**Robot vacuum cleaner, entry class**

**Who and why**
- We supply own-label appliances to retail chains, which reopen the price every year.
- Their customers in flats want daily cleaning of hard floors and flat rugs, also under furniture.

**Volume and cost**
- 50,000 a year.
- Ex-works cost at most €40 with battery, without dock and tooling.

**Size and mass**
- At most 85 mm high.
- The rigid body passes a 350 mm gap between chair legs.
- At most 2.5 kg.

**Cleaning**
- Picks up dust, crumbs and 1 mm sand, including dirt along skirting boards.
- Suction 1,500 Pa with the inlet shut; exhaust filter class E11.
- Holds 0.2 litres of dirt, about 100 g.
- Drives at 0.25 m/s or more.
- Runs 1.2 hours per charge, at 22 W average and 14.4 V nominal.

**In the home**
- Crosses door strips of 8 mm.
- Notices a touch of 3 N against furniture ahead.
- Stops at stairs when it drives forward.

**Must fit**
- Our adapter: 19 V, 0.6 A, plug 5.5 × 2.1 mm.
- Our dock: two sprung contacts 62 mm apart, 11 mm above the floor and 55 mm in from the docked cleaner's front; infrared beacon, 38 kHz, 54 mm high.

**Care**
- Dirt is emptied without tools and without turning the cleaner over.
- The owner can replace the battery with a screwdriver.

**Standards**
- EN 60335-2-2 for the cleaner, IEC 62133-2 for the battery.

# The design

**What the limits leave us**

I plan for a mass of 2.1 kg, a weight of 20.6 N. Rolling on a rug takes perhaps 15 % of that, 3.1 N. Speeding up at 0.5 m/s² adds 1.1 N, so the drive must push with about 4.2 N. The harder cases are a sill, where one wheel may briefly carry the whole 21 N, and sand, which needs fast air from a small fan.

**No turret and no roller brush**

A laser turret adds about 20 mm. Under the 85 mm limit the body would shrink to 65 mm, and the lost 10 mm would come out of a dirt room only some 24 mm deep. Turret and camera also strain the €40. The cleaner therefore steers by a gyro, wheel encoders and a touch bumper.

A powered roller brush lifts hair better from carpet. But a 35 mm roller would stand far into the space of the bin, whose bottom lies 18 mm above the floor, and it needs another motor and gearbox. Suction and two side brushes suit hard floors and the price.

**Stacking 75 mm**

The drive wheels stand 230 mm apart, and the bin lies between them, directly over the mouth. The battery and caster are in front, with the main board above them; the fan is at the rear. A drawer bin at the back would need a long level duct in which lint settles. Here the dirt rises straight up a chimney that ends 31 mm above the floor. The bin lifts out under a lid that opens 100°. A rib on one side keys it: put in backwards, it stands proud and the lid stays open.

**Keeping sand in the air**

Sand of 1 mm falls at about 7 m/s. I expect 4.5 litres a second from a 14 W blower rated at 1,500 Pa shut. Through a mouth-wide duct of 80 × 15 mm that gives 3.8 m/s, too slow. So the mouth's roof rises to a throat of 34 × 15 mm: 0.0045 / 0.00051 = 8.8 m/s. An arch 40 mm wide in the front wall, 8 mm above the floor, lets crumbs in. A rubber flap on the chimney keeps dirt from falling back. The pleated filter has 44 pleats, about 0.03 m² of paper.

**Wheels that keep their grip**

The mouth hangs 3 mm above the floor. With fixed wheels, a body that rides up a sill on its nozzle would lift its tyres. Each wheel therefore sits on a swing arm, pivoted 60 mm ahead of the axle, and can drop almost 17 mm. A 9.5 N spring pulls 35 mm above the pivot: 9.5 × 35 / 60 = 5.5 N at the tyre. The two springs carry 11 N, so the body rests on its upper stops if the centre of mass lies less than about 50 mm ahead of the axle. A leaf on the gear case trips a switch when a wheel drops.

**Torque at the tyre**

A 370 can motor gives 2.5 mN m at 5,600 rpm. Three spur stages, 10:38, 12:50 and 12:46, make 60.7 to 1. At 73 % efficiency that is 0.11 N m and 92 rpm. On a 31 mm radius it means 3.55 N per wheel, 7.1 N in all, at 0.30 m/s. A worm drive at 45 % would give 4.4 N, hardly more than the need.

The current limit allows 0.25 N m. The last mesh then carries 0.25 / 0.0138 = 18 N. On 5 mm of face in module 0.6, with a form factor of 0.3, the pinion sees about 20 MPa, which nylon stands for short peaks. Acetal and nylon gears alternate, so that no two gears of one plastic mesh.

The 5 mm steel axle runs in two sintered bushes, 15 mm apart at their middles, and the wheel overhangs by 10 mm. With 21 N on one wheel the outer bush carries 21 × 25 / 15 = 35 N, or 1.4 MPa.

**Reaching the skirting**

A round body leaves a strip of dirt at the wall. Each side brush has three arms of 79 mm radius and reaches 51 mm past the wall of the body. A 320 motor drives it through two 10:56 stages: 0.9 mN m × 31.4 × 0.81 = 0.023 N m at about 165 rpm. One brass pinion serves all four geared motors.

**Walls and stairs**

The bumper covers 187° and slides 3.5 mm. Two spring levers push it forward, and their flags clear light beams at half travel. I expect it to trip at about 2 N. The levers are acetal with carbon black, because natural acetal would let infrared through the thin flags.

Five infrared sensors look down: one in front, one ahead of each wheel and one behind it. The front one sits 35 mm ahead of the trailing caster's contact. At 0.3 m/s, 30 ms of readings use up 9 mm; stopping in the other 26 mm takes 1.7 m/s², or 3.6 N. The rear ones sit 51 mm behind the wheels' contact. In reverse that leaves 42 mm after the readings, and stopping takes 1.1 m/s², or 2.2 N.

**Energy and dock**

14.4 V means four lithium cells in series. With 2.2 Ah they hold 31.7 Wh, which lasts 1.44 hours at 22 W. The fan takes 14 W and leaves 8 W for the rest. The pack lies in a bay of flame-retardant PC-ABS, closed from below by a door with two tongues and two screws. Its plug is reached through a hatch in the bay's roof. Two nickel-plated pads underneath meet the dock. The bumper is thinned to 1.2 mm in front of the beacon's receivers.

**Making 50,000 a year**

At this volume moulds pay for nearly every structural piece. Walls are mostly 1.6 to 2.5 mm, with 0.7° of draft. Where mould halves shut on each other the faces lean, mostly by 4°, which forms notches and latch windows without slides. Shell, lid and bumper are ABS; the caster fork and brush cases are nylon. Seals are die-cut foam, charging pads are stamped, pinions hobbed and axles turned. Motors, blower, cells, bushes, pins and switches are bought. Tapping screws of two diameters do most of the fastening.

**Leads, assembly and service**

Leads from the rear run in forks on the wheel covers, and a free bend at each arm follows its swing. Only leads that do the same job share a kind of plug.

The chassis takes pads, sensors, switch, jack, nozzle and caster first. Then come the bumper, wheel modules, brush drives, fan and main board, all from above. The finished top closes with eight screws from below. Battery, door and side brushes follow. The owner lifts out bin and filter by hand; each brush comes off with one screw.

**Check against the brief**

- Height: met, 75 mm, or 75.3 mm with the button at the top of its play.
- Gap of 350 mm: met, 315 mm over the buffer strip.
- Mass: met on the estimate of 2.1 kg.
- Speed: met, 0.30 m/s at rated motor speed.
- Run time and voltage: met with a new pack, 1.44 hours at 14.4 V. At 80 % capacity it falls to 1.15 hours, short of the 1.2; whether the need covers an aged pack is to be asked of the buyer. The 22 W is to be tested.
- Suction: not shown. The blower is rated at just 1,500 Pa shut, so any leak takes the cleaner below that. The leakage has to be worked out and a blower with that reserve chosen.
- Filter class: met by the element's rating, E11; leaks are to be tested.
- Dirt room: 0.2 litres not shown as usable. The bare volume is about 0.23 litres, but only some 0.09 lie below the chimney's top, and a level fill of 0.2 would bury the inlet flap. Inlet or bin must change; how full it gets before the flap clogs is to be tested.
- Sand, crumbs and skirting: to be tested.
- Sill of 8 mm: to be tested, and at risk. Caster and nozzle have ramps, but the tyre meets the edge at arccos(23/31) = 42°, which asks for a friction coefficient of 0.9 or help from the tread lugs. The tyres are therefore soft, 50 Shore A, with lugs 2.4 mm deep; they have still to prove their grip on the edge. If they slip, the cleaner needs larger wheels or a grippier tyre. Met askew, the strip can also reach a side brush before the caster has lifted the front. A hub that hung down to 5.5 mm would catch on it, so the hubs end 8.3 mm above the floor. Only the soft arms hang lower, as raised arms would strike the chassis.
- Touch of 3 N: to be tested; 2 N expected.
- Stairs: to be tested, above all just after reversing, while the caster still points forward and its contact lies less than 18 mm behind the front sensor. At 0.3 m/s the 8.5 mm left after the readings would take 5.3 m/s², or 11 N. The controller therefore holds 0.15 m/s for the first 80 mm forwards, about nine times the caster's trail, in which the caster swings round. That leaves 13 mm, and 0.9 m/s², or 1.8 N, is enough. Stopping in reverse is to be tested as well.
- Adapter and dock: met in their sizes. The jack takes the 5.5 × 2.1 plug, and charging puts about 8.2 W into the pack, which leaves some 3 of the adapter's 11.4 W for losses and electronics. The pads lie 62 mm apart, 11 mm up and 42 to 66 mm in from the front, the receivers 54 mm up. Homing is to be tested.
- Emptying and battery change: met; the bin lifts out upward by hand, and two screws free the battery's door.
- Standards: to be tested.
- Cost: not costed; a priced parts list has to show the €40 before release. Touch navigation, no roller brush, common can motors and one pinion serve it.

Some weak spots stay open. The bumper's travel is too short to stop in, so the controller slows to 0.15 m/s where it expects a wall. Even then stopping with 7.1 N takes 3.3 mm, and 1.75 mm are left once the beam clears: the bumper needs more travel, as even a trip at first touch would spare only 0.2 mm. Without a roller, hair in carpet will partly stay there. There is no emergency stop, only a main switch underneath. Whether these two will do is the buyer's decision, which isn't in yet.

A blind rear would be worse: in reverse only the wheel-drop switches would help, and the cleaner could fall downstairs onto someone. Hence the sensor behind each drive wheel. The main switch keeps it 27 mm inboard of the wheel's middle, which costs room at an edge met askew in reverse. Stopping with the drive's 7.1 N takes 13 mm, and up to 47° askew that much is left after the readings. Beyond 47° a wheel runs over the edge before the cleaner stands, with the body's centre still over 90 mm away. Beyond 57° the wheel gets there before the readings are done, and its drop switch must stop the cleaner; the body's centre is then still over 100 mm from the edge. Whether the wheel left on the floor can stop it has to be worked out; if not, the main switch must move and let the sensor outboard.

design.py (build123d, millimetres) builds the pieces and their assembly, and ends with product, the parts list, where each made piece names the folder of its shop programs. Its other words: bodies: what moves as one, the first standing still; joins: how the copies of a body hold; joints: a tree, each at 0 in the pose drawn; after: joints that move first; holds_by: the pair that keeps a setting, or hand, or load; stops: copies that meet at the end of a range; couples: gears, screws, belts and cables; followers: pushed along until they touch; rolls: how it runs on the floor; springs: their two ends; cables: drawn only; order: each copy with the way it comes from, and how far; show: about six seconds of the product at work; comes_out: pulls right out; along: threaded on before the wire is fixed; limbs: a latch, tab or flap that bends as part of its piece; yearly: how many are made in a year; spec: the ratings, loads, sizes and flows of such a product; turn: leaves its place by turning; drives: what moves each axis; tools: tool points with their payload. Part 1 of 4:

FILE: design.py
"""Slim round robot vacuum cleaner: two sprung drive wheels, a caster, two side brushes, a floating bumper, and a bin under the lid.

The robot drives toward -y; +x is its left side. Large mouldings have their origin on the floor under the robot's centre.
"""
import math
from functools import cache

from build123d import *


# ---------------------------------------------------------------- moulding and screws
WALL = 2
SKIN = 2.5  # wall of floor, shell, panel and lid
THIN = 1.6  # wall of small mouldings
RIB = 1.4
DRAFT = 0.7
SHUT_OFF = 4  # draft of notches and windows, in which the mould's halves shut on each other
BLEND = 0.6  # at the roots of ribs and posts; corners between walls take half the wall
GATE_ROOM = 0.6  # for the vestige of a gate
BOSS_D, PILOT_D, CLEAR_D = 6, 2.3, 3.2  # for 2.9 screws
SMALL_BOSS_D, SMALL_PILOT_D, SMALL_CLEAR_D = 4.6, 1.7, 2.5  # for 2.2 screws
PILOT_DEPTH, SMALL_PILOT_DEPTH = 9.5, 6
CORE_D, SMALL_CORE_D = 3.6, 2.6  # tall bosses are cored from the other side
CUP_D, CUP_BORE = 10.4, 7  # hollow foot that takes a boss or a screw's head
PIN_D = 2  # steel pins of gears, handle and caster
PRESS, PLAY, GEAR_PLAY = 0.06, 0.2, 0.15  # on the diameter, steel in a moulded hole
PIN_PRESS = 0.01  # the pins hold by a knurl at one end, 0.2 larger than they are drawn
LEAD_IN, LAND, FLARE = 0.3, 2.8, 0.5  # of moulded holes
SIDES = (1, -1)  # left, right
CENTRE = [(0, 0)]


def tan(degrees):
    return math.tan(math.radians(degrees))


def polar(r, degrees, about=(0, 0)):
    return about[0] + r * math.cos(math.radians(degrees)), about[1] + r * math.sin(math.radians(degrees))


def both(*points):
    """Each point on the left side and on the right."""
    return [(s * x, y) for x, y in points for s in SIDES]


# ---------------------------------------------------------------- outside
HEIGHT = 75
RIM_Z, RIM_R, WALL_DRAFT = 74.5, 154, 2  # the wall widens downward from the rim
RIM_ROUND = 0.8
BUMPER_Z, BUMPER_END, BUMPER_TRAVEL, BUMPER_YAW = 13, 9, 3.5, 0.9
FOOT_Z, REAR_Y = 16.5, 15  # lower edge and front end of the rear wall
TOP_R, TOP_ROUND = 148, 1.8
TOP_UNDER = HEIGHT - SKIN
SEAM_Y, SEAM_GAP, SEAM_BREAK = -39, 0.8, 0.3
STRIP_Z, STRIP_H, STRIP_T, STRIP_ARC, STRIP_CORNER = 20, 9, 2, 171, 2
BUTTON_AT, BUTTON_D = (0, -104), 25
BRUSH_AT, BRUSH_R, ROOT_R = (94, -88), 79, 29
BRUSH_ARMS = 3
BRUSH_POSE = {1: -61, -1: -90}
TUFT_D, TUFT_WIDTH, TUFT_GRIP = 3.6, 12, 10


def wall_r(z):
    return RIM_R + (RIM_Z - z) * tan(WALL_DRAFT)


# ---------------------------------------------------------------- chassis
UNDER_Z = 11.5
FLOOR_Z = UNDER_Z + SKIN
NOSE_R, WAIST_X, WAIST_Y = 143, 150, -20  # the floor stands back from the bumper
DISH_R, LIP_Z = 150, 18.5
SLEEVE_AT = (60, -119)  # these two shell posts also carry the bumper
SHELL_POSTS = both(SLEEVE_AT, (137, -14), (134, 52), (52, 132))
POST_Z = 34  # where chassis and shell posts meet
MOUNT_Z = 23  # top of the bosses under wheel covers and exhaust duct
PACK_W, PACK_L, PACK_H, PACK_Y = 74, 67, 19, -51  # four 18650 cells side by side
BAY_W, BAY_L, BAY_Z = PACK_W + 2, PACK_L + 2, 35
DOOR_LAP, DOOR_SCREWS, DOOR_CUP_D, DOOR_PLAY = 2.2, both((45.5, -35)), 9, 0.25
TONGUE_X, TONGUE_W, TONGUE_L, TONGUE_T = 26, 14, 2.8, 1.2  # two tongues carry the door's front edge
DOOR_FRONT, DOOR_TILT = PACK_Y - BAY_L / 2 - DOOR_LAP + DOOR_PLAY, 8
PACK_SOCKET_AT, HATCH_SIZE = (0, -65.5), (44, 24)  # the socket faces down; finger and thumb reach it through the bay's roof
LEAD_SLOT_W, LEAD_LOOP_Y = 12, (-36, -22)  # the pack's lead is stowed through this slot
PACK_PADS, PACK_PAD_T = both((29.5, PACK_Y)), 3  # foam, squeezed by a third
PAD_AT, PAD_W, PAD_L, PAD_T, PAD_LEG, PAD_LEG_W = (31, -116), 12, 24, 0.5, 9, 4  # charging pads, from their front edge
PAD_HOLE, PAD_NECK, PAD_CORNER, PAD_TAG_D, PAD_TAG_Z = PAD_L - 3.5, 2.5, 1, 1.5, PAD_LEG - 2
PAD_SCREWS = both((PAD_AT[0], PAD_AT[1] + PAD_HOLE))
CLIFF_PLACES = [((0, -135.5), 0), ((124, -50), 90), ((-124, -50), 90), ((88, 61.5), 90), ((-88, 61.5), 90)]  # front, ahead of the wheels, behind them
CLIFF_L, CLIFF_W, CLIFF_H = 10.2, 5.8, 7  # TCRT5000, which reaches 15 mm and is rated at 12
CLIFF_Z, CLIFF_SCREW, CLIFF_LEAD = 19, 10.5, -10.7
ROCKER_AT, ROCKER_Z, ROCKER_CUT, ROCKER_WELL = (109, 69), UNDER_Z + 5, (19.4, 13), (24, 18)  # 21 x 15 rocker switch in a 2 mm panel
JACK_ANGLE, JACK_R, JACK_Z, JACK_THREAD, JACK_NOTCH_W = 135, 149.5, 25.5, 8, 13  # takes a 5.5 x 2.1 plug
FLOOR_RIBS = [(-70, 70, 34, 34), (-70, 70, 48, 48), (-24, -24, 30, 66), (24, 24, 30, 66), (-124, -46, 84, 84), (-76, -76, 84, 122)]  # x0, x1, y0, y1
FLOOR_RIB_Z = 17

# ---------------------------------------------------------------- shell, lid and button
DECK_Z, DECK_R = 68, 147
DECK_UNDER = DECK_Z - SKIN
POST_D = 8
PANEL_SCREWS = both((122, -66), (36, -132), (42.5, -44), (13.5, -44))
HINGE_X, HINGE_Y, HINGE_Z, HINGE_W, LID_OPEN = 28, -53, 70.1, 22, 100
NECK_R, NECK_T, KNUCKLE_R = 15.5, 4, 2.1  # the swan neck clears the panel's edge
LID_EDGE, LID_BEVEL = (SEAM_Y + SEAM_GAP / 2, HEIGHT - SEAM_BREAK), 15  # y and z; below it the lid's front leans back, to swing past the panel's edge
HINGE_FOOT_Z, HINGE_SCREW_X, HINGE_SCREW_Y = 67, 7, (-30, -16.5)
HINGE_TOE = HINGE_SCREW_Y[1] + 3.2
HINGE_SCREWS = both(*[(HINGE_X + s * HINGE_SCREW_X, y) for y in HINGE_SCREW_Y for s in SIDES])
TRUNNION_D, CHEEK_T, HINGE_FOOT_T = 3, 3, 4
STOP_X, STOP_Z = 8, TOP_UNDER - 0.4  # the open lid bears on pads beside the panel's screws
MAGNET_AT, MAGNET_D, MAGNET_T = (0, 130), 8, 2  # 6 N across their gap; the inlet gasket lifts the lid's edge with under 1 N
HOLD_DOWNS = both((62, 10))
SCOOP_W, SCOOP_Y, SCOOP_Z = 40, 138, 60  # in the rear rim: a fingertip goes 10 under the lid's edge
VENT_AT, VENT_SIZE, VENT_PITCH, VENT_COUNT = (79, 34), (32, 3.2), 5.4, 5  # x and z of the exhaust grille in the rear wall
EYE_AT, EYE_SIZE, EYE_SKIN = (6.2, 54), (10, 9), 1.2  # x and z of the dock receivers' windows; the thinned bumper passes infrared
LID_RIB_X, LID_RIB_Y = (-100, 100), (-8, 90)
BUTTON_TRAVEL, BUTTON_PLAY, BUTTON_STROKE, BUTTON_FLANGE = 0.25, 0.3, 0.9, 29  # it lies on the switch, free to rise by its play
FLANGE_Z = TOP_UNDER - BUTTON_PLAY - 1.2
TACT_W, TACT_H, TACT_BODY_H, TACT_BUTTON_D = 6, 5, 3.5, 3.5
KEY_BOARD_Z, KEY_BOARD_SIZE, KEY_BOARD_HOLES = 64, (36, 20), both((14.5, 0))  # z of its top
KEY_LEAD = (0, 7.5)

# ---------------------------------------------------------------- bumper's guides and levers
RETAINER_Z, RETAINER_R, RETAINER_END = FLOOR_Z + 0.25, 145, 4
BUMPER_BOSS_R, BUMPER_BOSS_Z = 149.2, 23
BUMPER_BOSS_ANGLES = [-90 + s * a for a in (18, 37, 79) for s in SIDES]
BUMPER_SCREWS = [polar(BUMPER_BOSS_R, a) for a in BUMPER_BOSS_ANGLES]
SLOT_PLAY, TAB_W, TAB_FOOT = 0.25, 22, (-71, -50)  # each tab spreads between two screws
LEVER_AT, LEVER_Z, LEVER_T, LEVER_W, LEVER_SWING = (28, -126), 24, 3, 5, 9
LEVER_TOP = LEVER_Z + LEVER_T
LEVER_TIP = polar(wall_r(LEVER_TOP) - WALL - LEVER_W / 2, -66)
FLAG_Y, FLAG_Z = -97, 43
LEVER_HOOK, LEVER_ANCHOR, LEVER_SPRING_Z = (LEVER_AT[0], -107), (48.5, -107), 29.5
HOOK_PIN_D = 2
LEVER_SPRING_D, LEVER_WIRE = 4, 0.35

# ---------------------------------------------------------------- gears
PRESSURE_ANGLE, BACKLASH = 20, 0.08  # backlash in modules, on each gear
SHIFT = 0.4  # pinions are shifted out and their wheels in
FINE, COARSE = 0.5, 0.6  # modules
PINION_TEETH, PINION_L, PINION_BORE, SHAFT_KNURL_D = 10, 5, 2, 2.03
SHAFT_D, CAN_D, CAN_SCREW_R = 2, 24.4, 8.5  # 370 and 320 motors
CAN_BOSS_D, CAN_BOSS_H = 6.4, 1.5
CASE_WALL, GEAR_ROOM = 1.8, 1
PIN_BOSS_D, GEAR_HUB_D, GATE_RING_D = 5, 8.4, 16  # a hub is wider than the boss that it runs on, and is gated outside it

# ---------------------------------------------------------------- wheel drives
# Arm coordinates: origin on the axle in the motor's seating face, x rearward, y up, z outboard.
TRACK, AXLE_Y, WHEEL_R, WHEEL_W = 230, 10, 31, 16
ARM_X = 88
WHEEL_MID = TRACK / 2 - ARM_X
HUB_R, HUB_RIBS, TREAD_LUGS, TREAD_DEPTH, TYRE_STRETCH = 26.5, 6, 22, 2.4, 1.2
FIRST_TEETH, SECOND_TEETH, FINAL_TEETH = (38, 12), (50, 12), 46  # wheel and pinion of each cluster
WHEEL_STAGES = (FIRST_TEETH[0] / PINION_TEETH, SECOND_TEETH[0] / FIRST_TEETH[1], FINAL_TEETH / SECOND_TEETH[1])
WHEEL_RATIO = math.prod(WHEEL_STAGES)
TRAIN_ANGLES = (152, 188, 164)  # from the axle toward the motor
SECOND_AT = polar(COARSE * (FINAL_TEETH + SECOND_TEETH[1]) / 2, TRAIN_ANGLES[0])
FIRST_AT = polar(FINE * (SECOND_TEETH[0] + FIRST_TEETH[1]) / 2, TRAIN_ANGLES[1], SECOND_AT)
MOTOR_AT = polar(FINE * (FIRST_TEETH[0] + PINION_TEETH) / 2, TRAIN_ANGLES[2], FIRST_AT)
MOTOR_TURN = TRAIN_ANGLES[2] - 90
MOTOR_SCREWS = [polar(s * CAN_SCREW_R, MOTOR_TURN, MOTOR_AT) for s in SIDES]
WHEEL_CAN_L, WHEEL_SHAFT_L, REAR_SHAFT_L = 30.8, 10.5, 7.5
GEARS_FROM, GEARS_TO = 4.7, 14.3
CASE_Z = 18
GEAR_PIN, GEAR_PIN_Z = 15.5, 1
PIVOT_AT, PIVOT_D, PIVOT_PIN, PIVOT_FROM, PIVOT_TO = (-60, -7), 3, 32, -3.1, 20.8
PIVOT_PIN_X, PIVOT_BOSS_D = 80.5, 7  # the pin is pressed in from inboard, to the floor of a blind boss
PIVOT_Y, PIVOT_Z = AXLE_Y + PIVOT_AT[0], WHEEL_R + PIVOT_AT[1]
ARM_DROP = 16  # degrees
EAR_R, EAR_NECK, EAR_REACH = 2.8, 4.6, 80  # the stop ear, behind the pivot; it lands on the chassis floor at full drop
EAR_AT = (PIVOT_AT[0] + EAR_REACH, PIVOT_AT[1] + (FLOOR_Z + EAR_R - PIVOT_Z) / math.cos(math.radians(ARM_DROP)) + EAR_REACH * tan(ARM_DROP))
CASE_SCREWS = [(-50, -6), (-22, -9), EAR_AT]
HORN_AT, HORN_R, EYE_D, HOOK_SLOT = (-46, 28), 3.4, 2.6, 1.3  # both of the spring's hooks are open at the top
FINGER_X, FINGER_ROOT, FINGER_T, FINGER_Z, FINGER_SLIT_W = -65.4, 0.4, 1.6, 14, 1.4  # a leaf of 1 N/mm on the gear case trips the drop switch
BEAD_AT, BEAD_D = (-64.2, 27.8), 2.4  # its tip
AXLE_D, AXLE_PLAY, AXLE_L, AXLE_FLAT, FLAT_FROM = 5, 0.03, 31, 0.5, 21.2
COLLAR_D, COLLAR_TO = 6.5, GEARS_FROM + 1  # the final gear is pressed against it
KNURL_FROM, KNURL_TO = 7.5, 13
AXLE_THREAD, AXLE_PITCH, AXLE_THREAD_L, AXLE_DRILL_L = 2.5, 0.45, 7.5, 9.5
BUSH_D, BUSH_L, CRUSH, CRUSH_RIBS = 9, 5, 0.2, 6  # sintered bush 5 x 9 x 5
BUSH_SEATS = (GEARS_FROM - 0.2 - BUSH_L, GEARS_TO + 0.2)
ENCODER_D, ENCODER_GAP, SMALL_BOARD_T = 22, 1.6, 1.2  # a nylon washer sets the gap; the wires are trimmed to 1
ENCODER_LEAD = (0, -8.5)
TAG_R, TAG_W, TAG_L = 8, 2, 4  # the motor's solder tags
COVER_X, COVER_NECK_X, COVER_OUT_X = 82.7, 111, 127.5
COVER_FRONT, COVER_STEP, COVER_REAR, COVER_Z = -59, -26, 46.5, 65.3
COVER_UNDER = COVER_Z - CASE_WALL
COVER_FEET = [(101, -63), (106, 50.5), (115, -30)]
ARM_ANCHOR_Y, ARM_SPRING_D, ARM_WIRE = 40, 6, 0.7
ARM_SPRING_X, ARM_SPRING_Z = ARM_X + WALL / 2, WHEEL_R + HORN_AT[1]
SPRING_WINDOW = (85.4, 92.6, -42, 42.5)  # in the cover's roof; the shell's deck closes it
SWITCH_T, SWITCH_PITCH, SWITCH_TRIPS = 5.8, 6.5, 6.39  # 0.8 N trips it
OVERTRAVEL, FINGER_BEND = 2.8, 5.5  # the finger trips the switch 2 mm, or 3.3 degrees, before the arm's stop, and bends for the rest
FINGER_TIP = (Vector(BEAD_AT) - Vector(PIVOT_AT)).rotate(Axis.Z, -ARM_DROP)
SWITCH_AT, SWITCH_Z = (100, PIVOT_Y + FINGER_TIP.X + BEAD_D / 2 + SWITCH_TRIPS - OVERTRAVEL), 55.4
SWITCH_NOTCH_X, SWITCH_LEAD_Y = 117, COVER_STEP + 6.5  # the switch's lead turns close behind its notch, out of the tyre's reach
GUIDE_X, GUIDE_Y, GUIDE_W, GUIDE_Z = 130.5, (0, 34), 4, 53  # forks on the cover that carry the leads from the rear

# ---------------------------------------------------------------- side brush drives
# Brush coordinates: origin on the floor under the brush's axis, x toward the motor.
BRUSH_TEETH = 56
BRUSH_STAGE = BRUSH_TEETH / PINION_TEETH
BRUSH_CENTRES = FINE * (BRUSH_TEETH + PINION_TEETH) / 2
BRUSH_TURN = 160
IDLER_AT, BRUSH_MOTOR_AT = (BRUSH_CENTRES, 0), (2 * BRUSH_CENTRES, 0)
BRUSH_CAN_L, BRUSH_SHAFT_L = 18, 8
BRUSH_CASE_Z, BRUSH_PLATE_Z = 16.5, 29
BRUSH_GEARS_FROM, BRUSH_GEARS_MID, BRUSH_GEARS_TO = 19, 23.2, 26.4
BRUSH_CASE_SCREWS = [(10, s * 19.8) for s in SIDES]
BRUSH_MOUNTS = [(31, s * 20) for s in SIDES]
BRUSH_PIN, BRUSH_PIN_Z, SKIRT_D = 13.5, 16, 22
SPINDLE_D, SPIGOT_D, HEX_AF, HEX_Z = 7, 3, 5.5, 11.7
BRUSH_HUB_D, BRUSH_HUB_Z, BRUSH_HUB_TOP, FELT_T = 13, 8.3, 13.5, 1.5  # the hub clears a sill of 8
BRUSH_RING_D, ROOT_Z, BRUSH_DROOP = 17, 10.7, 12  # the arms slope down from this height on the axis; unbent, the tufts reach 7 below the floor

# ---------------------------------------------------------------- caster
CASTER_Y, CASTER_TRAIL, CASTER_D = -109, 9, 35.5
ROLLER_R, ROLLER_W, ROLLER_PIN = 9, 12, 17
ROLLER_CROWN, ROLLER_RIM, ROLLER_HUB_D = 1.5, 1.3, 5.2
TREAD_W = ROLLER_W - 2 * GATE_ROOM  # only the hub touches the fork's cheeks
CASTER_PLATE_Z, CASTER_TOP, CASTER_THRUST_D = 19.5, 22.2, 6
CASTER_WELL_D, CASTER_WELL_Z, SOCKET_Z = 38, 23, 43
FINGERS_Z, FINGER_SLIT, SLIT_DRAFT = 35, 1, 3  # the stem turns in 12 mm of plain bore; above it four fingers snap into its groove
STEM_D, STEM_HEAD_D, STEM_HEAD_T, STEM_L, STEM_TIP = 4, 6, 1, 28, 0.6
STEM_Z = 17.5  # the stem is knurled and pressed into the fork, up to its head
GROOVE_D, GROOVE_L, BARB_D = 3.3, 1.9, 3.4
GROOVE_TOP = SOCKET_Z + 0.6  # the fingers have snapped in before the washer seats

# ---------------------------------------------------------------- air path
MOUTH_W, MOUTH_L, MOUTH_Z, MOUTH_Y = 80, 15, 3, 10
THROAT_W, ARCH_W, ARCH_Z = 34, 40, 8  # the mouth narrows to its throat; crumbs enter by the arch in its front wall
NOZZLE_TOP, RAMP_L, RAMP_X, NOZZLE_SCREWS = 17, 13, (23, 38), both((54, 0))
LIP_T, LIP_Z0, LIP_Z1 = 1.5, 0.3, 9.5
BIN_W, BIN_L, BIN_R, BIN_Y, BIN_Z, BIN_TOP, BIN_DRAFT, BIN_WALL = 148, 78, 8, 33, 18, 58, 2, 1.8
BIN_FEET = both((54, 60))
BIN_KEY_Y, BIN_KEY_OUT, BIN_KEY_Z = -12.5, 3, 26  # a rib on one side: turned round, the bin stands 15 proud and the lid stays open
INLET_Y, CHIMNEY_Z = MOUTH_Y - BIN_Y, 31  # bin coordinates have their origin under its middle
FLAP_T, FLAP_PEGS, FLAP_PEG_D = 0.5, [(x, INLET_Y - 6) for x in (-12, 0, 12)], 3
FLAP_ROOT, FLAP_LIFT = -3.5, 45  # the air lifts the flap with 50 Pa
PARTITION_Y = 26
PORT_W, PORT_H, PORT_Z = 60, 9, 49
SEAL_T, SEAL_SET, SEAL_W = 2, 1.3, 4  # as cut and as squeezed; all seals are soft EPDM foam, 5 kPa at a third
HOLDER_Z, HOLDER_T = BIN_TOP + SEAL_SET, 1.5
FILTER_W, FILTER_L, FILTER_H, FILTER_Y, SPONGE_T = 112, 48, 9, -4, 3
FILTER_PLEATS, GRIP_TAB = 44, (30, 2)  # 0.029 m2 of paper; the holder is lifted by its tab
FILTER_Z = HOLDER_Z + HOLDER_T - FILTER_H
LEDGE_Z, LEDGE_W = FILTER_Z - SEAL_SET, 3.1  # carries the filter's seal
BAFFLE_Z = (46.5, 42)  # the holder's underside, front and rear
BIN_COVER_Z, BIN_COVER_TOP = HOLDER_Z + HOLDER_T + SEAL_SET, 67.2
LATCH_W, CATCH_W, CATCH_OUT, CATCH_Z, LATCH_GAP = 16, 8, 1.1, 49, 2
BARB, TAB_PLAY, TAB_Z = 0.8, 0.2, 55
HANDLE_X, HANDLE_W, HANDLE_L, HANDLE_T, HANDLE_PIN = 41.8, 4.2, 28, 2.4, 8
HANDLE_Z, HANDLE_UP = BIN_COVER_TOP + HANDLE_T + 0.15, 78  # it stops short of upright, and so falls back
WELL_GUIDE_Z, WELL_FUNNEL, WELL_NOTCH_W, WELL_SHIFT = 36, 30, 74, 0.4  # the outlet gasket presses the bin against the well's front
GASKET_T, GASKET_SET = 4, 2.7
DUCT_FACE_Y = BIN_Y + BIN_L / 2 - (BIN_TOP - PORT_Z) * tan(BIN_DRAFT) + GASKET_SET
FAN_AT, FAN_Z, FAN_H, FAN_EYE, IMPELLER_R = (0, 115), 16, 25, 26, 26
VOLUTE_AT, VOLUTE_R = (-1.5, -2.5), 31.5
FAN_OUTLET_X, FAN_OUTLET_W, FAN_OUTLET_H = 47, 20, 21
FAN_OUTLET_Y = VOLUTE_AT[1] - VOLUTE_R
FAN_PAD_T, FAN_SEAL_T = FAN_Z - FLOOR_Z, 3
DUCT_Z, DUCT_SCREWS = 43, both((39, FAN_AT[1]))
EXHAUST_X, EXHAUST_Y, EXHAUST_W, EXHAUST_BEND = 44, (78.2, 104), 38, 16  # the duct turns from the fan's outlet to the grille
EXHAUST_Z, EXHAUST_FEET = 49, [(102, 100), (56, 108)]
EXHAUST_LEAN, EXHAUST_STEP_Z = 3, LIP_Z + 0.3  # the mould's halves shut on both of its ends
EXHAUST_R = wall_r(EXHAUST_STEP_Z) - SKIN - 0.3  # of its outlet, over the step

# ---------------------------------------------------------------- main board
BOARD_AT, BOARD_SIZE, BOARD_Z, BOARD_T = (0, -92), (96, 72), 47, 1.6
BOARD_POSTS = both((42, -121), (30, -62))
BEAMS = both((LEVER_AT[0], FLAG_Y))  # slotted optical switches under the board
BEAM_H = 10.6
RECEIVERS = both((4.6, -123.5))  # for the dock's infrared beacon
PLUGS = {"ZH": (1.5, 3, -2.2, 1.3, 4.5, 5.6), "PH": (2, 3.9, -2.8, 1.7, 6, 8), "XH": (2.5, 4.9, -3.4, 2.35, 7, 9.8)}  # JST: pitch, length over the pins, front, back, header's and plug's height
PLUG_AMPS = {"ZH": 1, "PH": 2, "XH": 3}
SOCKET_KINDS = {"Two pole socket": ("PH", 2), "Three pole socket": ("PH", 3), "Four pole socket": ("PH", 4), "Five pole socket": ("PH", 5), "Switch socket": ("XH", 2),
                "Drop socket": ("ZH", 2), "Brush socket": ("ZH", 3), "Button socket": ("ZH", 4)}
SOCKETS = {  # place, turn, series and poles; only leads that do the same job share a plug
    "left wheel": ((43.5, -64), 90, ("PH", 5)), "right wheel": ((-43.5, -64), 90, ("PH", 5)),
    "left drop": ((43.5, -75.5), 90, ("ZH", 2)), "right drop": ((-43.5, -75.5), 90, ("ZH", 2)),
    "left brush": ((43.5, -84), 90, ("ZH", 3)), "right brush": ((-43.5, -84), 90, ("ZH", 3)),
    "switch": ((43.3, -102), 90, ("XH", 2)), "jack": ((-43.5, -103), 90, ("PH", 2)),
    "left cliff": ((43.5, -112), 90, ("PH", 3)), "right cliff": ((-43.5, -112), 90, ("PH", 3)),
    "fan": ((-43.5, -93.5), 90, ("PH", 4)),
    "left rear": ((28, -122.5), -90, ("PH", 3)), "right rear": ((-28, -122.5), 90, ("PH", 3)),
    "front cliff": ((-14, -123.5), 0, ("PH", 3)), "pads": ((14, -123.5), 0, ("PH", 2)), "button": ((0, -76), 0, ("ZH", 4))}
WIRE_D, POWER_WIRE_D, RIBBON_D = 1, 1.3, 0.9
PAD_PITCH, ENCODER_PITCH = 2, 1.7  # of the wires' holes in the small boards
TIE_Z, TIE_W, TIE_T = -20, 2.5, 1  # the cable tie, along the wheel motor

# ================================================================ outlines and features
def box(x0, x1, y0, y1, r=0):
    with BuildSketch() as outline:
        with Locations(((x0 + x1) / 2, (y0 + y1) / 2)):
            RectangleRounded(abs(x1 - x0), abs(y1 - y0), r) if r else Rectangle(abs(x1 - x0), abs(y1 - y0))
    return outline.sketch


def oblong(width, length, r=0, at=(0, 0)):
    return box(at[0] - width / 2, at[0] + width / 2, at[1] - length / 2, at[1] + length / 2, r)


def discs(d, *points):
    with BuildSketch() as outline:
        with Locations(*points or [(0, 0)]):
            Circle(d / 2)
    return outline.sketch


def poly(*points, r=0):
    with BuildSketch() as outline:
        with BuildLine():
            Polyline(*points, close=True)
        make_face()
        if r:
            fillet(outline.vertices(), r)
    return outline.sketch


def belt(*circles):
    """The outline of a band round circles (centre, radius), given anticlockwise."""
    spans = list(zip(circles, circles[1:] + circles[:1]))
    ways = [math.degrees(math.atan2(q[1] - p[1], q[0] - p[0]) - math.acos((r - s) / math.dist(p, q))) for (p, r), (q, s) in spans]
    with BuildSketch() as outline:
        with BuildLine():
            for k, ((p, r), (q, s)) in enumerate(spans):
                middle = ways[k - 1] + (ways[k] - ways[k - 1]) % 360 / 2
                ThreePointArc(polar(r, ways[k - 1], p), polar(r, middle, p), polar(r, ways[k], p))
                Line(polar(r, ways[k], p), polar(s, ways[k], q))
        make_face()
    return outline.sketch


def bar(start, end, width):
    return belt((start, width / 2), (end, width / 2))


def arch(x, y, r):
    """A round head about this point, on sides that lean as a shut-off down to y = 0."""
    return belt(((x, 0), r + y * tan(SHUT_OFF)), ((x, y), r))


def teeth(count, module, shift, addendum=1.0):
    """An involute gear's outline, with a tooth on +x."""
    pitch = module * count / 2
    base = pitch * math.cos(math.radians(PRESSURE_ANGLE))
    root, tip = pitch + module * (shift - 1.25), pitch + module * (shift + addendum)
    involute = lambda r: math.sqrt((r / base) ** 2 - 1) - math.acos(base / r)
    half = lambda r: math.degrees((math.pi / 2 + 2 * shift * tan(PRESSURE_ANGLE) - BACKLASH) / count + involute(pitch) - involute(max(r, base)))
    foot = max(root, base)
    radii = (foot, 0.6 * foot + 0.4 * tip, tip)
    edges = []
    for a in (360 * k / count for k in range(count)):
        for s in SIDES:
            edges.append(Edge.make_three_point_arc(*[polar(r, a + s * half(r)) for r in radii]))
            if root < base:
                edges.append(Edge.make_line(polar(root, a + s * half(root)), polar(base, a + s * half(root))))
        edges.append(Edge.make_line(polar(tip, a - half(tip)), polar(tip, a + half(tip))))
        edges.append(Edge.make_line(polar(root, a + half(root)), polar(root, a + 360 / count - half(root))))
    return Face(Wire(edges))


def tip_r(count, module):
    """Radius over the teeth of a large wheel."""
    return module * (count / 2 + 1 - SHIFT)


def level(edges, z):
    """Those of the edges that lie flat at this height."""
    return edges.filter_by(lambda edge: all(abs((edge @ t).Z - z) < 0.001 for t in (0, 0.5, 1))).sort_by(Axis.Y).sort_by(Axis.X)


def tapered(outline, z0, z1, draft=DRAFT, r=0):
    """The outline laid at z0 and extruded to z1; it shrinks on the way by the draft, and r rounds its far end."""
    way, solids = Vector(0, 0, z1 - z0), []
    for face in outline.faces():
        solid = Solid.extrude(face.moved(Pos(0, 0, z0)), way)
        walls = [f for f in solid.faces() if f.bounding_box().size.Z > way.length / 2]
        solid = solid.draft(walls, Plane((0, 0, z0), z_dir=way), draft) if draft else solid
        solids.append(solid.fillet(r, level(solid.edges(), z1)) if r else solid)
    return Part(Compound(solids).wrapped)


def pad(outline, z0, z1, draft=DRAFT, r=0):
    add(tapered(outline, z0, z1, draft, r))


def pocket(outline, z0, z1, draft=DRAFT, r=0):
    add(tapered(outline, z0, z1, draft, r), mode=Mode.SUBTRACT)


def across(outline, x0, x1, draft=0):
    """An outline drawn in y and z, extruded along x."""
    return Plane.YZ * tapered(outline, x0, x1, draft)


def turned(*points, arc=360, r=0):
    """A section drawn in radius and height, revolved about z; part of a turn starts on +x."""
    return Solid.revolve((Plane.XZ * poly(*points, r=r)).face(), arc, Axis.Z)


def bores(d, points, mouth, floor):
    """Holes along z with a lead-in at the mouth. A deep one is drafted down to a straight land at its floor."""
    way = math.copysign(1, floor - mouth)
    run = max(abs(floor - mouth) - LEAD_IN - LAND, 0)
    r = d / 2 + run * tan(DRAFT)
    taper = [(r, mouth + way * LEAD_IN), (d / 2, floor - way * LAND)] if run > 1 else [(d / 2, mouth + way * (LEAD_IN + run))]
    with Locations(*points):
        add(turned((0, mouth), (r + LEAD_IN, mouth), *taper, (d / 2, floor), (0, floor)), mode=Mode.SUBTRACT)


def cross_bore(d, at, mouth, floor):
    """A hole along x through the point (y, z), with a lead-in at its mouth."""
    way = math.copysign(1, floor - mouth)
    start = mouth - way * FLARE
    return Plane.YZ * (Pos(*at) * turned((0, start), (d / 2 + LEAD_IN + FLARE, start), (d / 2, mouth + way * LEAD_IN), (d / 2, floor), (0, floor)))


def bosses(points, foot, top, small=False, far=None):
    """Screw bosses that stand on a wall; far is the wall's other face, from which tall ones are cored."""
    d, pilot, depth, core = (SMALL_BOSS_D, SMALL_PILOT_D, SMALL_PILOT_DEPTH, SMALL_CORE_D) if small else (BOSS_D, PILOT_D, PILOT_DEPTH, CORE_D)
    up = math.copysign(1, top - foot)
    pad(discs(d, *points), top, foot, -DRAFT)
    bores(pilot, points, top, top - up * depth if far else foot - up * 0.8)
    if far:
        pocket(discs(core, *points), far, top - up * (depth + THIN))


def cups(points, foot, top):
    """Hollow feet, open at the foot, with a screw hole in their top."""
    pad(discs(CUP_D, *points), FLOOR_Z, top)
    pocket(discs(CUP_BORE, *points), foot, top - WALL)
    pocket(discs(CLEAR_D, *points), top - WALL, top, 0)


def other_hand(piece):
    with BuildPart() as mirrored:
        add(piece)
        mirror(about=Plane.YZ, mode=Mode.REPLACE)
    return mirrored.part


def brush_point(side, point):
    """Where a point of a brush drive lies in the robot."""
    x, y = polar(math.hypot(*point), BRUSH_TURN + side * math.degrees(math.atan2(point[1], point[0])), BRUSH_AT)
    return side * x, y


# ================================================================ chassis
def door_outline(grow=0.0):
    plate = oblong(BAY_W + 2 * (DOOR_LAP + grow), BAY_L + 2 * (DOOR_LAP + grow), 3 + grow, (0, PACK_Y))
    return plate + bar(*DOOR_SCREWS, DOOR_CUP_D + 1.5 + 2 * grow)


def tongue_seats():
    """Pockets ahead of the bay, open above, on whose floors the door's tongues lie."""
    seats = [oblong(TONGUE_W + 0.6, TONGUE_L + 0.4, 0, at) for at in both((TONGUE_X, DOOR_FRONT - TONGUE_L / 2 - 0.3))]
    return [tapered(seat, FLOOR_Z - TONGUE_T - 0.1, FLOOR_Z + WALL + 0.5, -DRAFT) for seat in seats]


def nozzle_tube(grow=0.0, width=THROAT_W):
    return oblong(width + 2 * grow, MOUTH_L + 2 * grow, 2 + grow)


def bin_outline(grow=0.0, z=BIN_TOP):
    """The bin's outside at a height."""
    grow -= (BIN_TOP - z) * tan(BIN_DRAFT)
    return oblong(BIN_W + 2 * grow, BIN_L + 2 * grow, BIN_R + grow)


def wheel_opening(side):
    wheel_x = (TRACK - WHEEL_W) / 2 - 2, (TRACK + WHEEL_W) / 2 + 2
    corners = [(ARM_X - 3, PIVOT_Y + 2), (COVER_NECK_X - 2, PIVOT_Y + 2), (COVER_NECK_X - 2, AXLE_Y - WHEEL_R - 2.5), (wheel_x[1], AXLE_Y - WHEEL_R - 2.5),
               (wheel_x[1], AXLE_Y + WHEEL_R + 2.5), (wheel_x[0], AXLE_Y + WHEEL_R + 2.5), (wheel_x[0], AXLE_Y + 18), (ARM_X - 3, AXLE_Y + 18)]
    return poly(*[(side * x, y) for x, y in corners], r=1)


def stem_bore():
    """The caster's socket up to the barb's lead-in."""
    r = STEM_D / 2
    return turned((0, CASTER_WELL_Z), (r + 0.45, CASTER_WELL_Z), (r + 0.2, CASTER_WELL_Z + LEAD_IN), (r + 0.04, GROOVE_TOP - GROOVE_L), (BARB_D / 2, SOCKET_Z - 0.7), (0, SOCKET_Z - 0.7))


def finger_slits():
    """They part the socket's fingers, and widen upward; their inner ends lean into the bore."""
    inner, outer = STEM_D / 2 - 0.1, STEM_D / 2 + RIB + 1
    blade = tapered(box(inner, outer, -FINGER_SLIT / 2, FINGER_SLIT / 2), FINGERS_Z, SOCKET_Z, -SLIT_DRAFT)
    return [Rot(0, 0, 90 * k) * blade for k in range(4)]


def make_chassis():
    edge_r, lip_r = wall_r(FOOT_Z) - 0.4, wall_r(FOOT_Z) - SKIN - 0.3
    rear = box(-200, 200, REAR_Y, 200)
    fan_centre = (FAN_AT[0] + VOLUTE_AT[0], FAN_AT[1] + VOLUTE_AT[1])
    with BuildPart() as chassis:
        # floor, with a dished rim that the shell's rear wall stands on
        pad(discs(2 * NOSE_R) + (box(-WAIST_X, WAIST_X, WAIST_Y, REAR_Y + 10, 3)), FLOOR_Z, UNDER_Z, 0)
        add(turned((0, UNDER_Z), (DISH_R, UNDER_Z), (edge_r, FLOOR_Z), (edge_r, FOOT_Z), (lip_r - THIN, FOOT_Z), (lip_r - THIN, FLOOR_Z), (0, FLOOR_Z)) & tapered(rear, UNDER_Z, FOOT_Z, 0))
        pad((discs(2 * lip_r) - discs(2 * (lip_r - THIN))) & box(-200, 200, REAR_Y + SKIN + WALL + 0.6, 200), FOOT_Z, LIP_Z, 0)
        for x0, x1, y0, y1 in FLOOR_RIBS:
            pad(bar((x0, y0), (x1, y1), RIB), FLOOR_Z, FLOOR_RIB_Z, 0)
        cups(SHELL_POSTS, UNDER_Z, POST_Z)

        # battery bay, open below, with a rebate for its door
        pad(door_outline(WALL), FLOOR_Z, FLOOR_Z + WALL, 0)
        pad(oblong(BAY_W + 2 * WALL, BAY_L + 2 * WALL, 4, (0, PACK_Y)), FLOOR_Z, BAY_Z + WALL, r=1.5 * WALL)
        fillet(level(chassis.edges(Select.NEW), FLOOR_Z + WALL), WALL / 2)
        pad(discs(DOOR_CUP_D + 0.5 + 2 * WALL, *DOOR_SCREWS), FLOOR_Z, FLOOR_Z + SKIN + WALL)
        pocket(oblong(BAY_W, BAY_L, 2, (0, PACK_Y)), FLOOR_Z, BAY_Z, r=WALL / 2)
        pocket(door_outline() + oblong(6, 2 * GATE_ROOM, 0, (0, PACK_Y + BAY_L / 2 + DOOR_LAP)), UNDER_Z, FLOOR_Z, 0)  # relieved at the door's gate
        pad(discs(BOSS_D, *DOOR_SCREWS), MOUNT_Z + 3, FLOOR_Z + SKIN, -DRAFT)
        pocket(discs(DOOR_CUP_D + 0.5, *DOOR_SCREWS), FLOOR_Z, FLOOR_Z + SKIN)
        bores(PILOT_D, DOOR_SCREWS, FLOOR_Z + SKIN, MOUNT_Z + 1.5)
        pocket(oblong(*HATCH_SIZE, 4, PACK_SOCKET_AT) + box(-LEAD_SLOT_W / 2, LEAD_SLOT_W / 2, PACK_SOCKET_AT[1], LEAD_LOOP_Y[1] + 2.5, 2), BAY_Z, BAY_Z + WALL, 0)
        add(tongue_seats(), mode=Mode.SUBTRACT)

        # caster well and socket
        with Locations((0, CASTER_Y)):
            pad(discs(CASTER_WELL_D + 2 * WALL), FLOOR_Z, CASTER_WELL_Z + WALL, r=1.5 * WALL)
            fillet(level(chassis.edges(Select.LAST), FLOOR_Z).filter_by(GeomType.CIRCLE), WALL / 2)
            pad(box(-6, 6, CASTER_WELL_D / 2 - 1.5 * WALL, PACK_Y - BAY_L / 2 - 0.5 - CASTER_Y), FLOOR_Z, CASTER_WELL_Z + WALL)  # joins the battery bay
            pad(discs(STEM_D + 2 * WALL + 0.5), CASTER_WELL_Z + WALL, FINGERS_Z)
            pad(discs(STEM_D + 2 * RIB), FINGERS_Z, SOCKET_Z)
            pocket(discs(CASTER_WELL_D), UNDER_Z, CASTER_WELL_Z, r=WALL / 2)
            add(stem_bore(), mode=Mode.SUBTRACT)
            add(turned((0, SOCKET_Z - 1), (BARB_D / 2, SOCKET_Z - 1), (BARB_D / 2, SOCKET_Z - 0.35), (STEM_D / 2, SOCKET_Z), (0, SOCKET_Z)), mode=Mode.SUBTRACT)  # a pull of about 5 N frees it
            add(finger_slits(), mode=Mode.SUBTRACT)

        # cliff sensor pockets
        with Locations(*[Location(at, turn) for at, turn in CLIFF_PLACES]):
            pad(oblong(CLIFF_L + 3.4, CLIFF_W + 3.4, 1), FLOOR_Z, CLIFF_Z)
            pocket(oblong(CLIFF_L + 0.5, CLIFF_W + 0.5), CLIFF_Z, UNDER_Z)
            bosses([(CLIFF_SCREW, 0)], FLOOR_Z, CLIFF_Z, small=True)

        # charging pads
        pad(discs(SMALL_BOSS_D, *PAD_SCREWS), LIP_Z + 1, FLOOR_Z, -DRAFT)
        bores(SMALL_PILOT_D, PAD_SCREWS, UNDER_Z, LIP_Z - 0.3)
        for x, y in both(PAD_AT):
            pocket(oblong(PAD_LEG_W + 0.4, 2, 0, (x, y + 0.6)), UNDER_Z, FLOOR_Z, 0)

        # wheel modules, brush drives and bumper levers
        for side in SIDES:
            pocket(wheel_opening(side), UNDER_Z, FLOOR_Z, 0)
        bosses(both(*COVER_FEET) + EXHAUST_FEET, FLOOR_Z, MOUNT_Z)
        pocket(discs(SKIRT_D + 0.4, *both(BRUSH_AT)), UNDER_Z, FLOOR_Z, 0)
        bosses([brush_point(s, p) for s in SIDES for p in BRUSH_MOUNTS], FLOOR_Z, BRUSH_PLATE_Z, far=UNDER_Z)
        bosses(both(LEVER_AT), FLOOR_Z, LEVER_TOP + 0.3, far=UNDER_Z)
        pad(discs(3.6, *both(LEVER_ANCHOR)), FLOOR_Z, LEVER_TOP)
        pad(discs(HOOK_PIN_D, *both(LEVER_ANCHOR)), LEVER_TOP, LEVER_SPRING_Z + 2.5)

        # main board
        bosses(BOARD_POSTS[:2], FLOOR_Z, BOARD_Z, far=UNDER_Z)
        bosses(BOARD_POSTS[2:], BAY_Z + WALL, BOARD_Z)

        # nozzle slot, the bin's feet, and the kerb under its well
        with Locations((0, MOUTH_Y)):
            pad(nozzle_tube(WALL + 0.2 + SEAL_W), FLOOR_Z, BIN_Z - GASKET_SET, 0)  # the gasket's seat
            pocket(nozzle_tube(0.2 + SEAL_W), UNDER_Z, FLOOR_Z - 0.3, 0)
            pocket(nozzle_tube(WALL + 0.2), UNDER_Z, BIN_Z, 0)
            pad(discs(SMALL_BOSS_D, *NOZZLE_SCREWS), BIN_Z, FLOOR_Z, -DRAFT)
            bores(SMALL_PILOT_D, NOZZLE_SCREWS, UNDER_Z, BIN_Z - 1.2)
        pad(discs(3, *BIN_FEET), FLOOR_Z, BIN_Z)
        with Locations((0, BIN_Y + WELL_SHIFT)):
            pad(bin_outline(0.5 + WALL, FOOT_Z) - bin_outline(0.5, FOOT_Z), FLOOR_Z, FOOT_Z - 0.2, 0)
        back = BIN_Y + BIN_L / 2
        pad(box(1 - WELL_NOTCH_W / 2, WELL_NOTCH_W / 2 - 1, back + 0.2, back + 2.4), FLOOR_Z, PORT_Z - PORT_H / 2 - SEAL_W - 0.5)

        # fan seat
        for angle in (90, 160, 215, 20):
            pad(bar(polar(VOLUTE_R + 1.2, angle, fan_centre), polar(VOLUTE_R + 4, angle, fan_centre), 1.8), FLOOR_Z, MOUNT_Z)
        bosses(DUCT_SCREWS, FLOOR_Z, DUCT_Z, far=UNDER_Z)
        pad(oblong(THIN, FAN_OUTLET_W, 0, (EXHAUST_X + THIN / 2, FAN_AT[1] + FAN_OUTLET_Y + FAN_OUTLET_W / 2)), FLOOR_Z, FAN_Z - 0.3, 0)  # sill under the fan's outlet

        # main switch and charging jack
        pad(oblong(ROCKER_WELL[0] + 2 * WALL, ROCKER_WELL[1] + 2 * WALL, 3.5, ROCKER_AT), FLOOR_Z, ROCKER_Z + WALL)
        pocket(oblong(*ROCKER_WELL, 1.5, ROCKER_AT), UNDER_Z, ROCKER_Z)
        pocket(oblong(*ROCKER_CUT, 0, ROCKER_AT), ROCKER_Z, ROCKER_Z + WALL, 0)
        with Locations(Rot(0, 0, JACK_ANGLE)):
            pad(box(JACK_R - 0.2, JACK_R + 2.6, -10, 10), FLOOR_Z, JACK_Z + 8)
            add(across(belt(((0, JACK_Z), JACK_THREAD / 2 + 0.1), ((0, JACK_Z + 20), JACK_THREAD / 2 + 0.5)), JACK_R - 1, JACK_R + 3), mode=Mode.SUBTRACT)
    return chassis.part


def door_tongues(grow=0.0):
    return [oblong(TONGUE_W + 2 * grow, 2 * (TONGUE_L + grow), 1, at) for at in both((TONGUE_X, DOOR_FRONT - PACK_Y))]


def make_battery_door():
    screws = [(x, y - PACK_Y) for x, y in DOOR_SCREWS]
    with BuildPart() as door:
        pad(door_outline(-DOOR_PLAY).moved(Pos(0, -PACK_Y)), 0, SKIN, 0)
        for tongue in door_tongues():
            pad(tongue, SKIN - TONGUE_T, SKIN, 0)
        pad(discs(DOOR_CUP_D, *screws), SKIN, 2 * SKIN)  # cups sink the screws' heads
        pocket(discs(BOSS_D, *screws), 0, SKIN)
        pocket(discs(CLEAR_D, *screws), SKIN, 2 * SKIN)
        with Locations((0, 8 - BAY_L / 2)):  # grip grooves
            with GridLocations(0, 3, 1, 3):
                pocket(oblong(18, 1.4, 0.6), 0, 0.6, 0)
    return door.part


def make_battery_pad():
    with BuildPart() as foam:
        pad(oblong(13, 56, 2), 0, PACK_PAD_T, 0)
    return foam.part


def make_charging_pad():
    """Contact face on z = 0, with its solder tag bent up at y = 0."""
    with BuildPart() as contact:
        pad(box(-PAD_W / 2, PAD_W / 2, PAD_NECK, PAD_L, PAD_CORNER), 0, PAD_T, 0)
        with BuildSketch(Plane.YZ):
            add(box(0, 20, 0, 20, 2 * PAD_T))
            add(box(PAD_T, 30, PAD_T, 30, PAD_T), mode=Mode.SUBTRACT)
            add(box(0, 3, 0, PAD_LEG), mode=Mode.INTERSECT)
        extrude(amount=PAD_LEG_W / 2, both=True)
        pocket(discs(SMALL_CLEAR_D, (0, PAD_HOLE)), 0, PAD_T, 0)
        with Locations(Location((0, 0, PAD_TAG_Z), (90, 0, 0))):
            Cylinder(PAD_TAG_D / 2, 4 * PAD_T, mode=Mode.SUBTRACT)
    return contact.part


# ================================================================ shell, panel, lid and button
@cache
def shell_body(inset=0.0):
    """The upper shell as a solid: an inner wall behind the bumper, the outer wall at the rear."""
    top = DECK_Z - inset
    front = tapered(discs(2 * (DECK_R + (DECK_Z - FOOT_Z) * tan(WALL_DRAFT) - inset)), FOOT_Z, top, WALL_DRAFT)
    rear = tapered(discs(2 * (wall_r(FOOT_Z) - inset)), FOOT_Z, top if inset else RIM_Z, WALL_DRAFT)
    return front + (rear & tapered(box(-200, 200, REAR_Y + inset, 200), FOOT_Z, RIM_Z))


def well_body(grow=0.0):
    """The room for the bin: wide at the top for its latches, a funnel, and a close guide below, with a groove for the bin's key."""
    mouth = oblong(BIN_W + 2 * (LATCH_GAP + THIN + 0.7 + grow), BIN_L + 2 * (THIN + 1 + grow), BIN_R + grow)
    neck = WELL_GUIDE_Z - grow * tan(WELL_FUNNEL / 2)
    guide = bin_outline(0.5 + grow, neck).moved(Pos(0, WELL_SHIFT))
    groove = box(0, BIN_W, BIN_KEY_Y - 2.5 - grow, BIN_KEY_Y + 2.5 + grow)
    below = tapered(guide, neck, DECK_Z, -WELL_FUNNEL) + tapered(guide, neck, FOOT_Z, BIN_DRAFT) + tapered(groove, DECK_Z, FOOT_Z)
    return Pos(0, BIN_Y) * (tapered(mouth, DECK_Z, FOOT_Z) & below)


def shell_room():
    """The inside of the shell, with its corners rounded."""
    room = shell_body(SKIN)
    room = room.fillet(WALL, room.edges().filter_by(lambda edge: abs(edge.center().Y - REAR_Y - SKIN) < 1 and edge.bounding_box().size.Z > 1))
    return room.fillet(SKIN / 2, level(room.edges(), DECK_UNDER))


def wall_notches():
    """For the bumper's bosses and levers, and for the jack. The core stands out through them, and so they lean on every side."""
    boss = tapered(oblong(14, 19, 0, (BUMPER_BOSS_R, 0)), BUMPER_BOSS_Z + 1, FOOT_Z, -SHUT_OFF)
    levers = [tapered(oblong(30, 26, 0, (0.9 * x, y)), LEVER_TOP + 1.5, FOOT_Z, -SHUT_OFF) for x, y in both(LEVER_TIP)]
    jack = across(arch(0, JACK_Z, JACK_NOTCH_W / 2), JACK_R, JACK_R + 10) & tapered(oblong(2 * (JACK_R + 9), 2 * JACK_NOTCH_W), FOOT_Z, DECK_Z, SHUT_OFF)
    return [*[Rot(0, 0, angle) * boss for angle in BUMPER_BOSS_ANGLES], *levers, Rot(0, 0, JACK_ANGLE) * jack]


def well_notch():
    return tapered(oblong(WELL_NOTCH_W, 20, 0, (0, DUCT_FACE_Y)), BIN_TOP + 1, FOOT_Z, -SHUT_OFF)


def scoop_outline(grow=0.0):
    return box(-SCOOP_W / 2 - grow, SCOOP_W / 2 + grow, SCOOP_Y - grow, RIM_R + 20, 8 + grow)


def grille_slots():
    heights = [VENT_AT[1] + VENT_PITCH * (k - (VENT_COUNT - 1) / 2) for k in range(VENT_COUNT)]
    return [Plane.XZ * tapered(oblong(*VENT_SIZE, 1.2, (VENT_AT[0], z)), -130, y, draft) for z in heights for y, draft in ((-145, -DRAFT), (-115, DRAFT))]


def receiver_windows():
    return [Plane.XZ * tapered(oblong(*EYE_SIZE, 1.5, at), DECK_R + 3, DECK_R - 4) for at in both(EYE_AT)]

def make_shell():
    with BuildPart() as shell:
        add(shell_body())
        steps = shell.edges().filter_by(lambda edge: abs(edge.center().Y - REAR_Y) < 1 and edge.bounding_box().size.Z > DECK_Z / 2)
        fillet(steps.filter_by_position(Axis.X, WALL - RIM_R, RIM_R - WALL), SKIN / 2)
        pocket(discs(2 * (RIM_R - WALL)), RIM_Z, DECK_Z, r=WALL / 2)  # the moat and the bed of panel and lid
        fillet([e for e in shell.edges().group_by(Axis.Z)[-1] if e.length > 10], RIM_ROUND)
        add(shell_room(), mode=Mode.SUBTRACT)

        # finger scoop, exhaust grille, and the dock receivers' windows with a shade between them
        add(tapered(scoop_outline(SKIN), DECK_Z - 1, SCOOP_Z - SKIN, r=1.5 * SKIN) & shell_body(SKIN / 2))
        pocket(scoop_outline(), HEIGHT, SCOOP_Z, r=SKIN / 2)
        add(grille_slots() + receiver_windows(), mode=Mode.SUBTRACT)
        pad(box(-0.8, 0.8, 1 - DECK_R, BOARD_AT[1] - BOARD_SIZE[1] / 2 - 1), DECK_UNDER, EYE_AT[1] - EYE_SIZE[1] / 2)

        # bin well, and the notches in it and in the wall
        add(well_body(SKIN))
        fillet(level(shell.edges(Select.NEW), DECK_UNDER), SKIN / 2)
        add(well_body(), mode=Mode.SUBTRACT)
        add([well_notch(), *wall_notches()], mode=Mode.SUBTRACT)

        # posts for the screws from below
        pad(discs(POST_D, *SHELL_POSTS), DECK_UNDER, POST_Z)
        fillet(level(shell.edges(Select.LAST), DECK_UNDER), BLEND)
        bores(PILOT_D, SHELL_POSTS, POST_Z, POST_Z + PILOT_DEPTH)
        pocket(discs(POST_D - 2 * THIN, *SHELL_POSTS), DECK_Z, POST_Z + PILOT_DEPTH + THIN)

        # hinge slots with their cheeks
        for side in SIDES:
            with Locations((side * HINGE_X, HINGE_Y)):
                pad(oblong(HINGE_W + 0.6 + 2 * CHEEK_T, 10, 0.8), DECK_Z, TOP_UNDER - 0.2)
                add(across(belt(((0, HINGE_Z), (TRUNNION_D + PLAY) / 2), ((0, HINGE_Z + 10), TRUNNION_D / 2 + 0.25)), -HINGE_W, HINGE_W), mode=Mode.SUBTRACT)
                pocket(box(-HINGE_W / 2 - 0.3, HINGE_W / 2 + 0.3, -6, HINGE_TOE - HINGE_Y + 1.3), DECK_UNDER - 0.5, TOP_UNDER, -DRAFT)

        # panel screws, button board and the lid's magnet
        pocket(discs(SMALL_CLEAR_D, *PANEL_SCREWS), DECK_UNDER, DECK_Z, 0)
        pocket(discs(SMALL_BOSS_D + 0.2, *PANEL_SCREWS), DECK_UNDER, DECK_Z - WALL, 0)
        with Locations(BUTTON_AT):
            pocket(discs(17), DECK_UNDER, DECK_Z, 0)
            pad(discs(SMALL_BOSS_D, *KEY_BOARD_HOLES), DECK_UNDER, KEY_BOARD_Z, 0)
            pad(discs(SMALL_BOSS_D - 1, *KEY_BOARD_HOLES), DECK_Z, DECK_Z + 2, 0)
            bores(SMALL_PILOT_D, KEY_BOARD_HOLES, KEY_BOARD_Z, DECK_Z + 2)
        pad(discs(MAGNET_D + 3, MAGNET_AT) - discs(MAGNET_D + PLAY, MAGNET_AT), DECK_Z, DECK_Z + MAGNET_T, 0)
    return shell.part


def top_plate(y0, y1):
    """The part of the round top between two lines, with its skirt and a broken edge at the seam."""
    between = box(-200, 200, y0, y1)
    with BuildPart() as top:
        pad(discs(2 * TOP_R), TOP_UNDER, HEIGHT, 0)
        fillet(top.edges().group_by(Axis.Z)[-1], TOP_ROUND)
        pad(discs(2 * TOP_R) - discs(2 * (TOP_R - THIN)), TOP_UNDER, DECK_Z)
        add(tapered(between, TOP_UNDER, DECK_Z) + (tapered(between, TOP_UNDER, HEIGHT - SEAM_BREAK, 0) + tapered(between, HEIGHT - SEAM_BREAK, HEIGHT, 45)), mode=Mode.INTERSECT)
    return top.part


def make_panel():
    with BuildPart() as panel:
        add(top_plate(-200, SEAM_Y - SEAM_GAP / 2))
        pocket(discs(BUTTON_D + 0.5, BUTTON_AT), TOP_UNDER, HEIGHT, 0)
        chamfer([e for e in panel.edges().group_by(Axis.Z)[-1] if e.is_closed], 0.5)
        with Locations(BUTTON_AT):
            pad(oblong(RIB, 3, 0, (0, BUTTON_FLANGE / 2 + 0.5)), TOP_UNDER, TOP_UNDER - 2.5, 0)  # keys the button
        bosses(PANEL_SCREWS, TOP_UNDER, DECK_Z, small=True)
        with Locations(*both((HINGE_X, 0))):
            for side in SIDES:
                pad(oblong(2.2, WALL, 0, (side * ((HINGE_W + CHEEK_T) / 2 + 0.3), HINGE_Y)), TOP_UNDER, HINGE_Z + (TRUNNION_D + PLAY) / 2, 0)  # keeps a trunnion down
                pad(box(side * STOP_X, side * (HINGE_W / 2 + 2.5), SEAM_Y - 6, SEAM_Y - SEAM_GAP / 2), TOP_UNDER, STOP_Z, 0)
    return panel.part


def lid_bevel(z):
    """The point (y, z) of the lid's front face at this height."""
    return LID_EDGE[0] + (LID_EDGE[1] - z) * tan(LID_BEVEL), z


def make_lid():
    with BuildPart() as lid:
        add(top_plate(LID_EDGE[0], 200))
        add(across(poly(lid_bevel(HEIGHT), (SEAM_Y, DECK_Z), lid_bevel(DECK_Z)), -TOP_R, TOP_R), mode=Mode.SUBTRACT)
        pocket(oblong(SCOOP_W, 10, 0, (0, TOP_R)), DECK_Z, TOP_UNDER)  # the skirt is open over the finger scoop
        pad(box(*LID_RIB_X, *LID_RIB_Y, 10) - box(LID_RIB_X[0] + 1.1, LID_RIB_X[1] - 1.1, LID_RIB_Y[0] + 1.1, LID_RIB_Y[1] - 1.1, 8.9), TOP_UNDER, TOP_UNDER - 3, 0)
        bosses(HINGE_SCREWS, TOP_UNDER, HINGE_FOOT_Z, small=True)
        pad(discs(7, *HOLD_DOWNS) - discs(4.6, *HOLD_DOWNS), TOP_UNDER, BIN_COVER_TOP + 0.1)  # they hold the bin on its gasket
        pad(discs(MAGNET_D + 2.6, MAGNET_AT) - discs(MAGNET_D + PLAY, MAGNET_AT), TOP_UNDER, TOP_UNDER - MAGNET_T, 0)
    return lid.part


def make_hinge_arm():
    """Origin on the hinge's axis (z); x runs rearward and y up. At full opening the spoke meets the pads at the panel's edge."""
    edge = Vector(SEAM_Y - SEAM_GAP / 2 - HINGE_Y, STOP_Z - HINGE_Z)
    spoke = math.degrees(math.atan2(edge.Y, edge.X) - math.asin((NECK_T / 2 - STOP_X * tan(DRAFT)) / edge.length)) - LID_OPEN
    seat, toe = HINGE_FOOT_Z - HINGE_Z, HINGE_TOE - HINGE_Y
    with BuildPart() as arm:
        with BuildSketch(mode=Mode.PRIVATE) as outline:
            Circle(NECK_R + NECK_T)
            Circle(NECK_R, mode=Mode.SUBTRACT)
            add(poly((0, 0), polar(40, spoke), (40, -40), (40, 0)) & box(-40, 40, -40, seat), mode=Mode.INTERSECT)
            add(bar((0, 0), polar(NECK_R + NECK_T / 2, spoke), NECK_T))
            Circle(KNUCKLE_R)
            add(box(NECK_R + 1, toe, seat - HINGE_FOOT_T, seat))
        for side in SIDES:
            pad(outline.sketch, 0, side * HINGE_W / 2)
            pad(discs(TRUNNION_D), side * HINGE_W / 2, side * (HINGE_W / 2 + CHEEK_T - 0.1), 0)
        with Locations(*[Location((y - HINGE_Y, seat, s * HINGE_SCREW_X), (90, 0, 0)) for y in HINGE_SCREW_Y for s in SIDES]):
            Cylinder(SMALL_CLEAR_D / 2, 2 * HINGE_FOOT_T, mode=Mode.SUBTRACT)
    return arm.part


def make_button():
    shoulder = TOP_UNDER - BUTTON_PLAY
    with BuildPart() as button:
        pad(discs(BUTTON_D), shoulder, HEIGHT, 0)
        fillet(button.edges().group_by(Axis.Z)[-1], 0.8)
        pad(discs(BUTTON_FLANGE) - oblong(RIB + 0.4, 4, 0, (0, BUTTON_FLANGE / 2 + 0.7)), shoulder, FLANGE_Z, 0)
        pad(discs(BUTTON_D - 1), FLANGE_Z, DECK_Z + BUTTON_STROKE)  # pressed at its edge it clicks at 0.7; under a hard push the skirt lands on the deck
        pocket(discs(BUTTON_D - 1 - 2 * RIB), DECK_Z, HEIGHT - THIN)
        pad(discs(2.6), HEIGHT - THIN, KEY_BOARD_Z + TACT_H)
    return button.part


# ================================================================ bumper
def bumper_body(inset=0.0):
    """The bumper as a solid. Past the robot's middle its ends run on straight, so that a side core can leave them."""
    r = wall_r(BUMPER_Z) - inset
    start, end = polar(r, -1), polar(100, 89, polar(r, -1))
    with BuildSketch() as plan:
        with BuildLine():
            ThreePointArc((-start[0], start[1]), (0, -r), start)
            Polyline(start, end, (-end[0], end[1]), (-start[0], start[1]))
        make_face()
    return tapered(plan.sketch, BUMPER_Z, RIM_Z, WALL_DRAFT)


def bumper_length():
    return tapered(box(-200, 200, -200, BUMPER_END + 0.4), BUMPER_Z, RIM_Z)
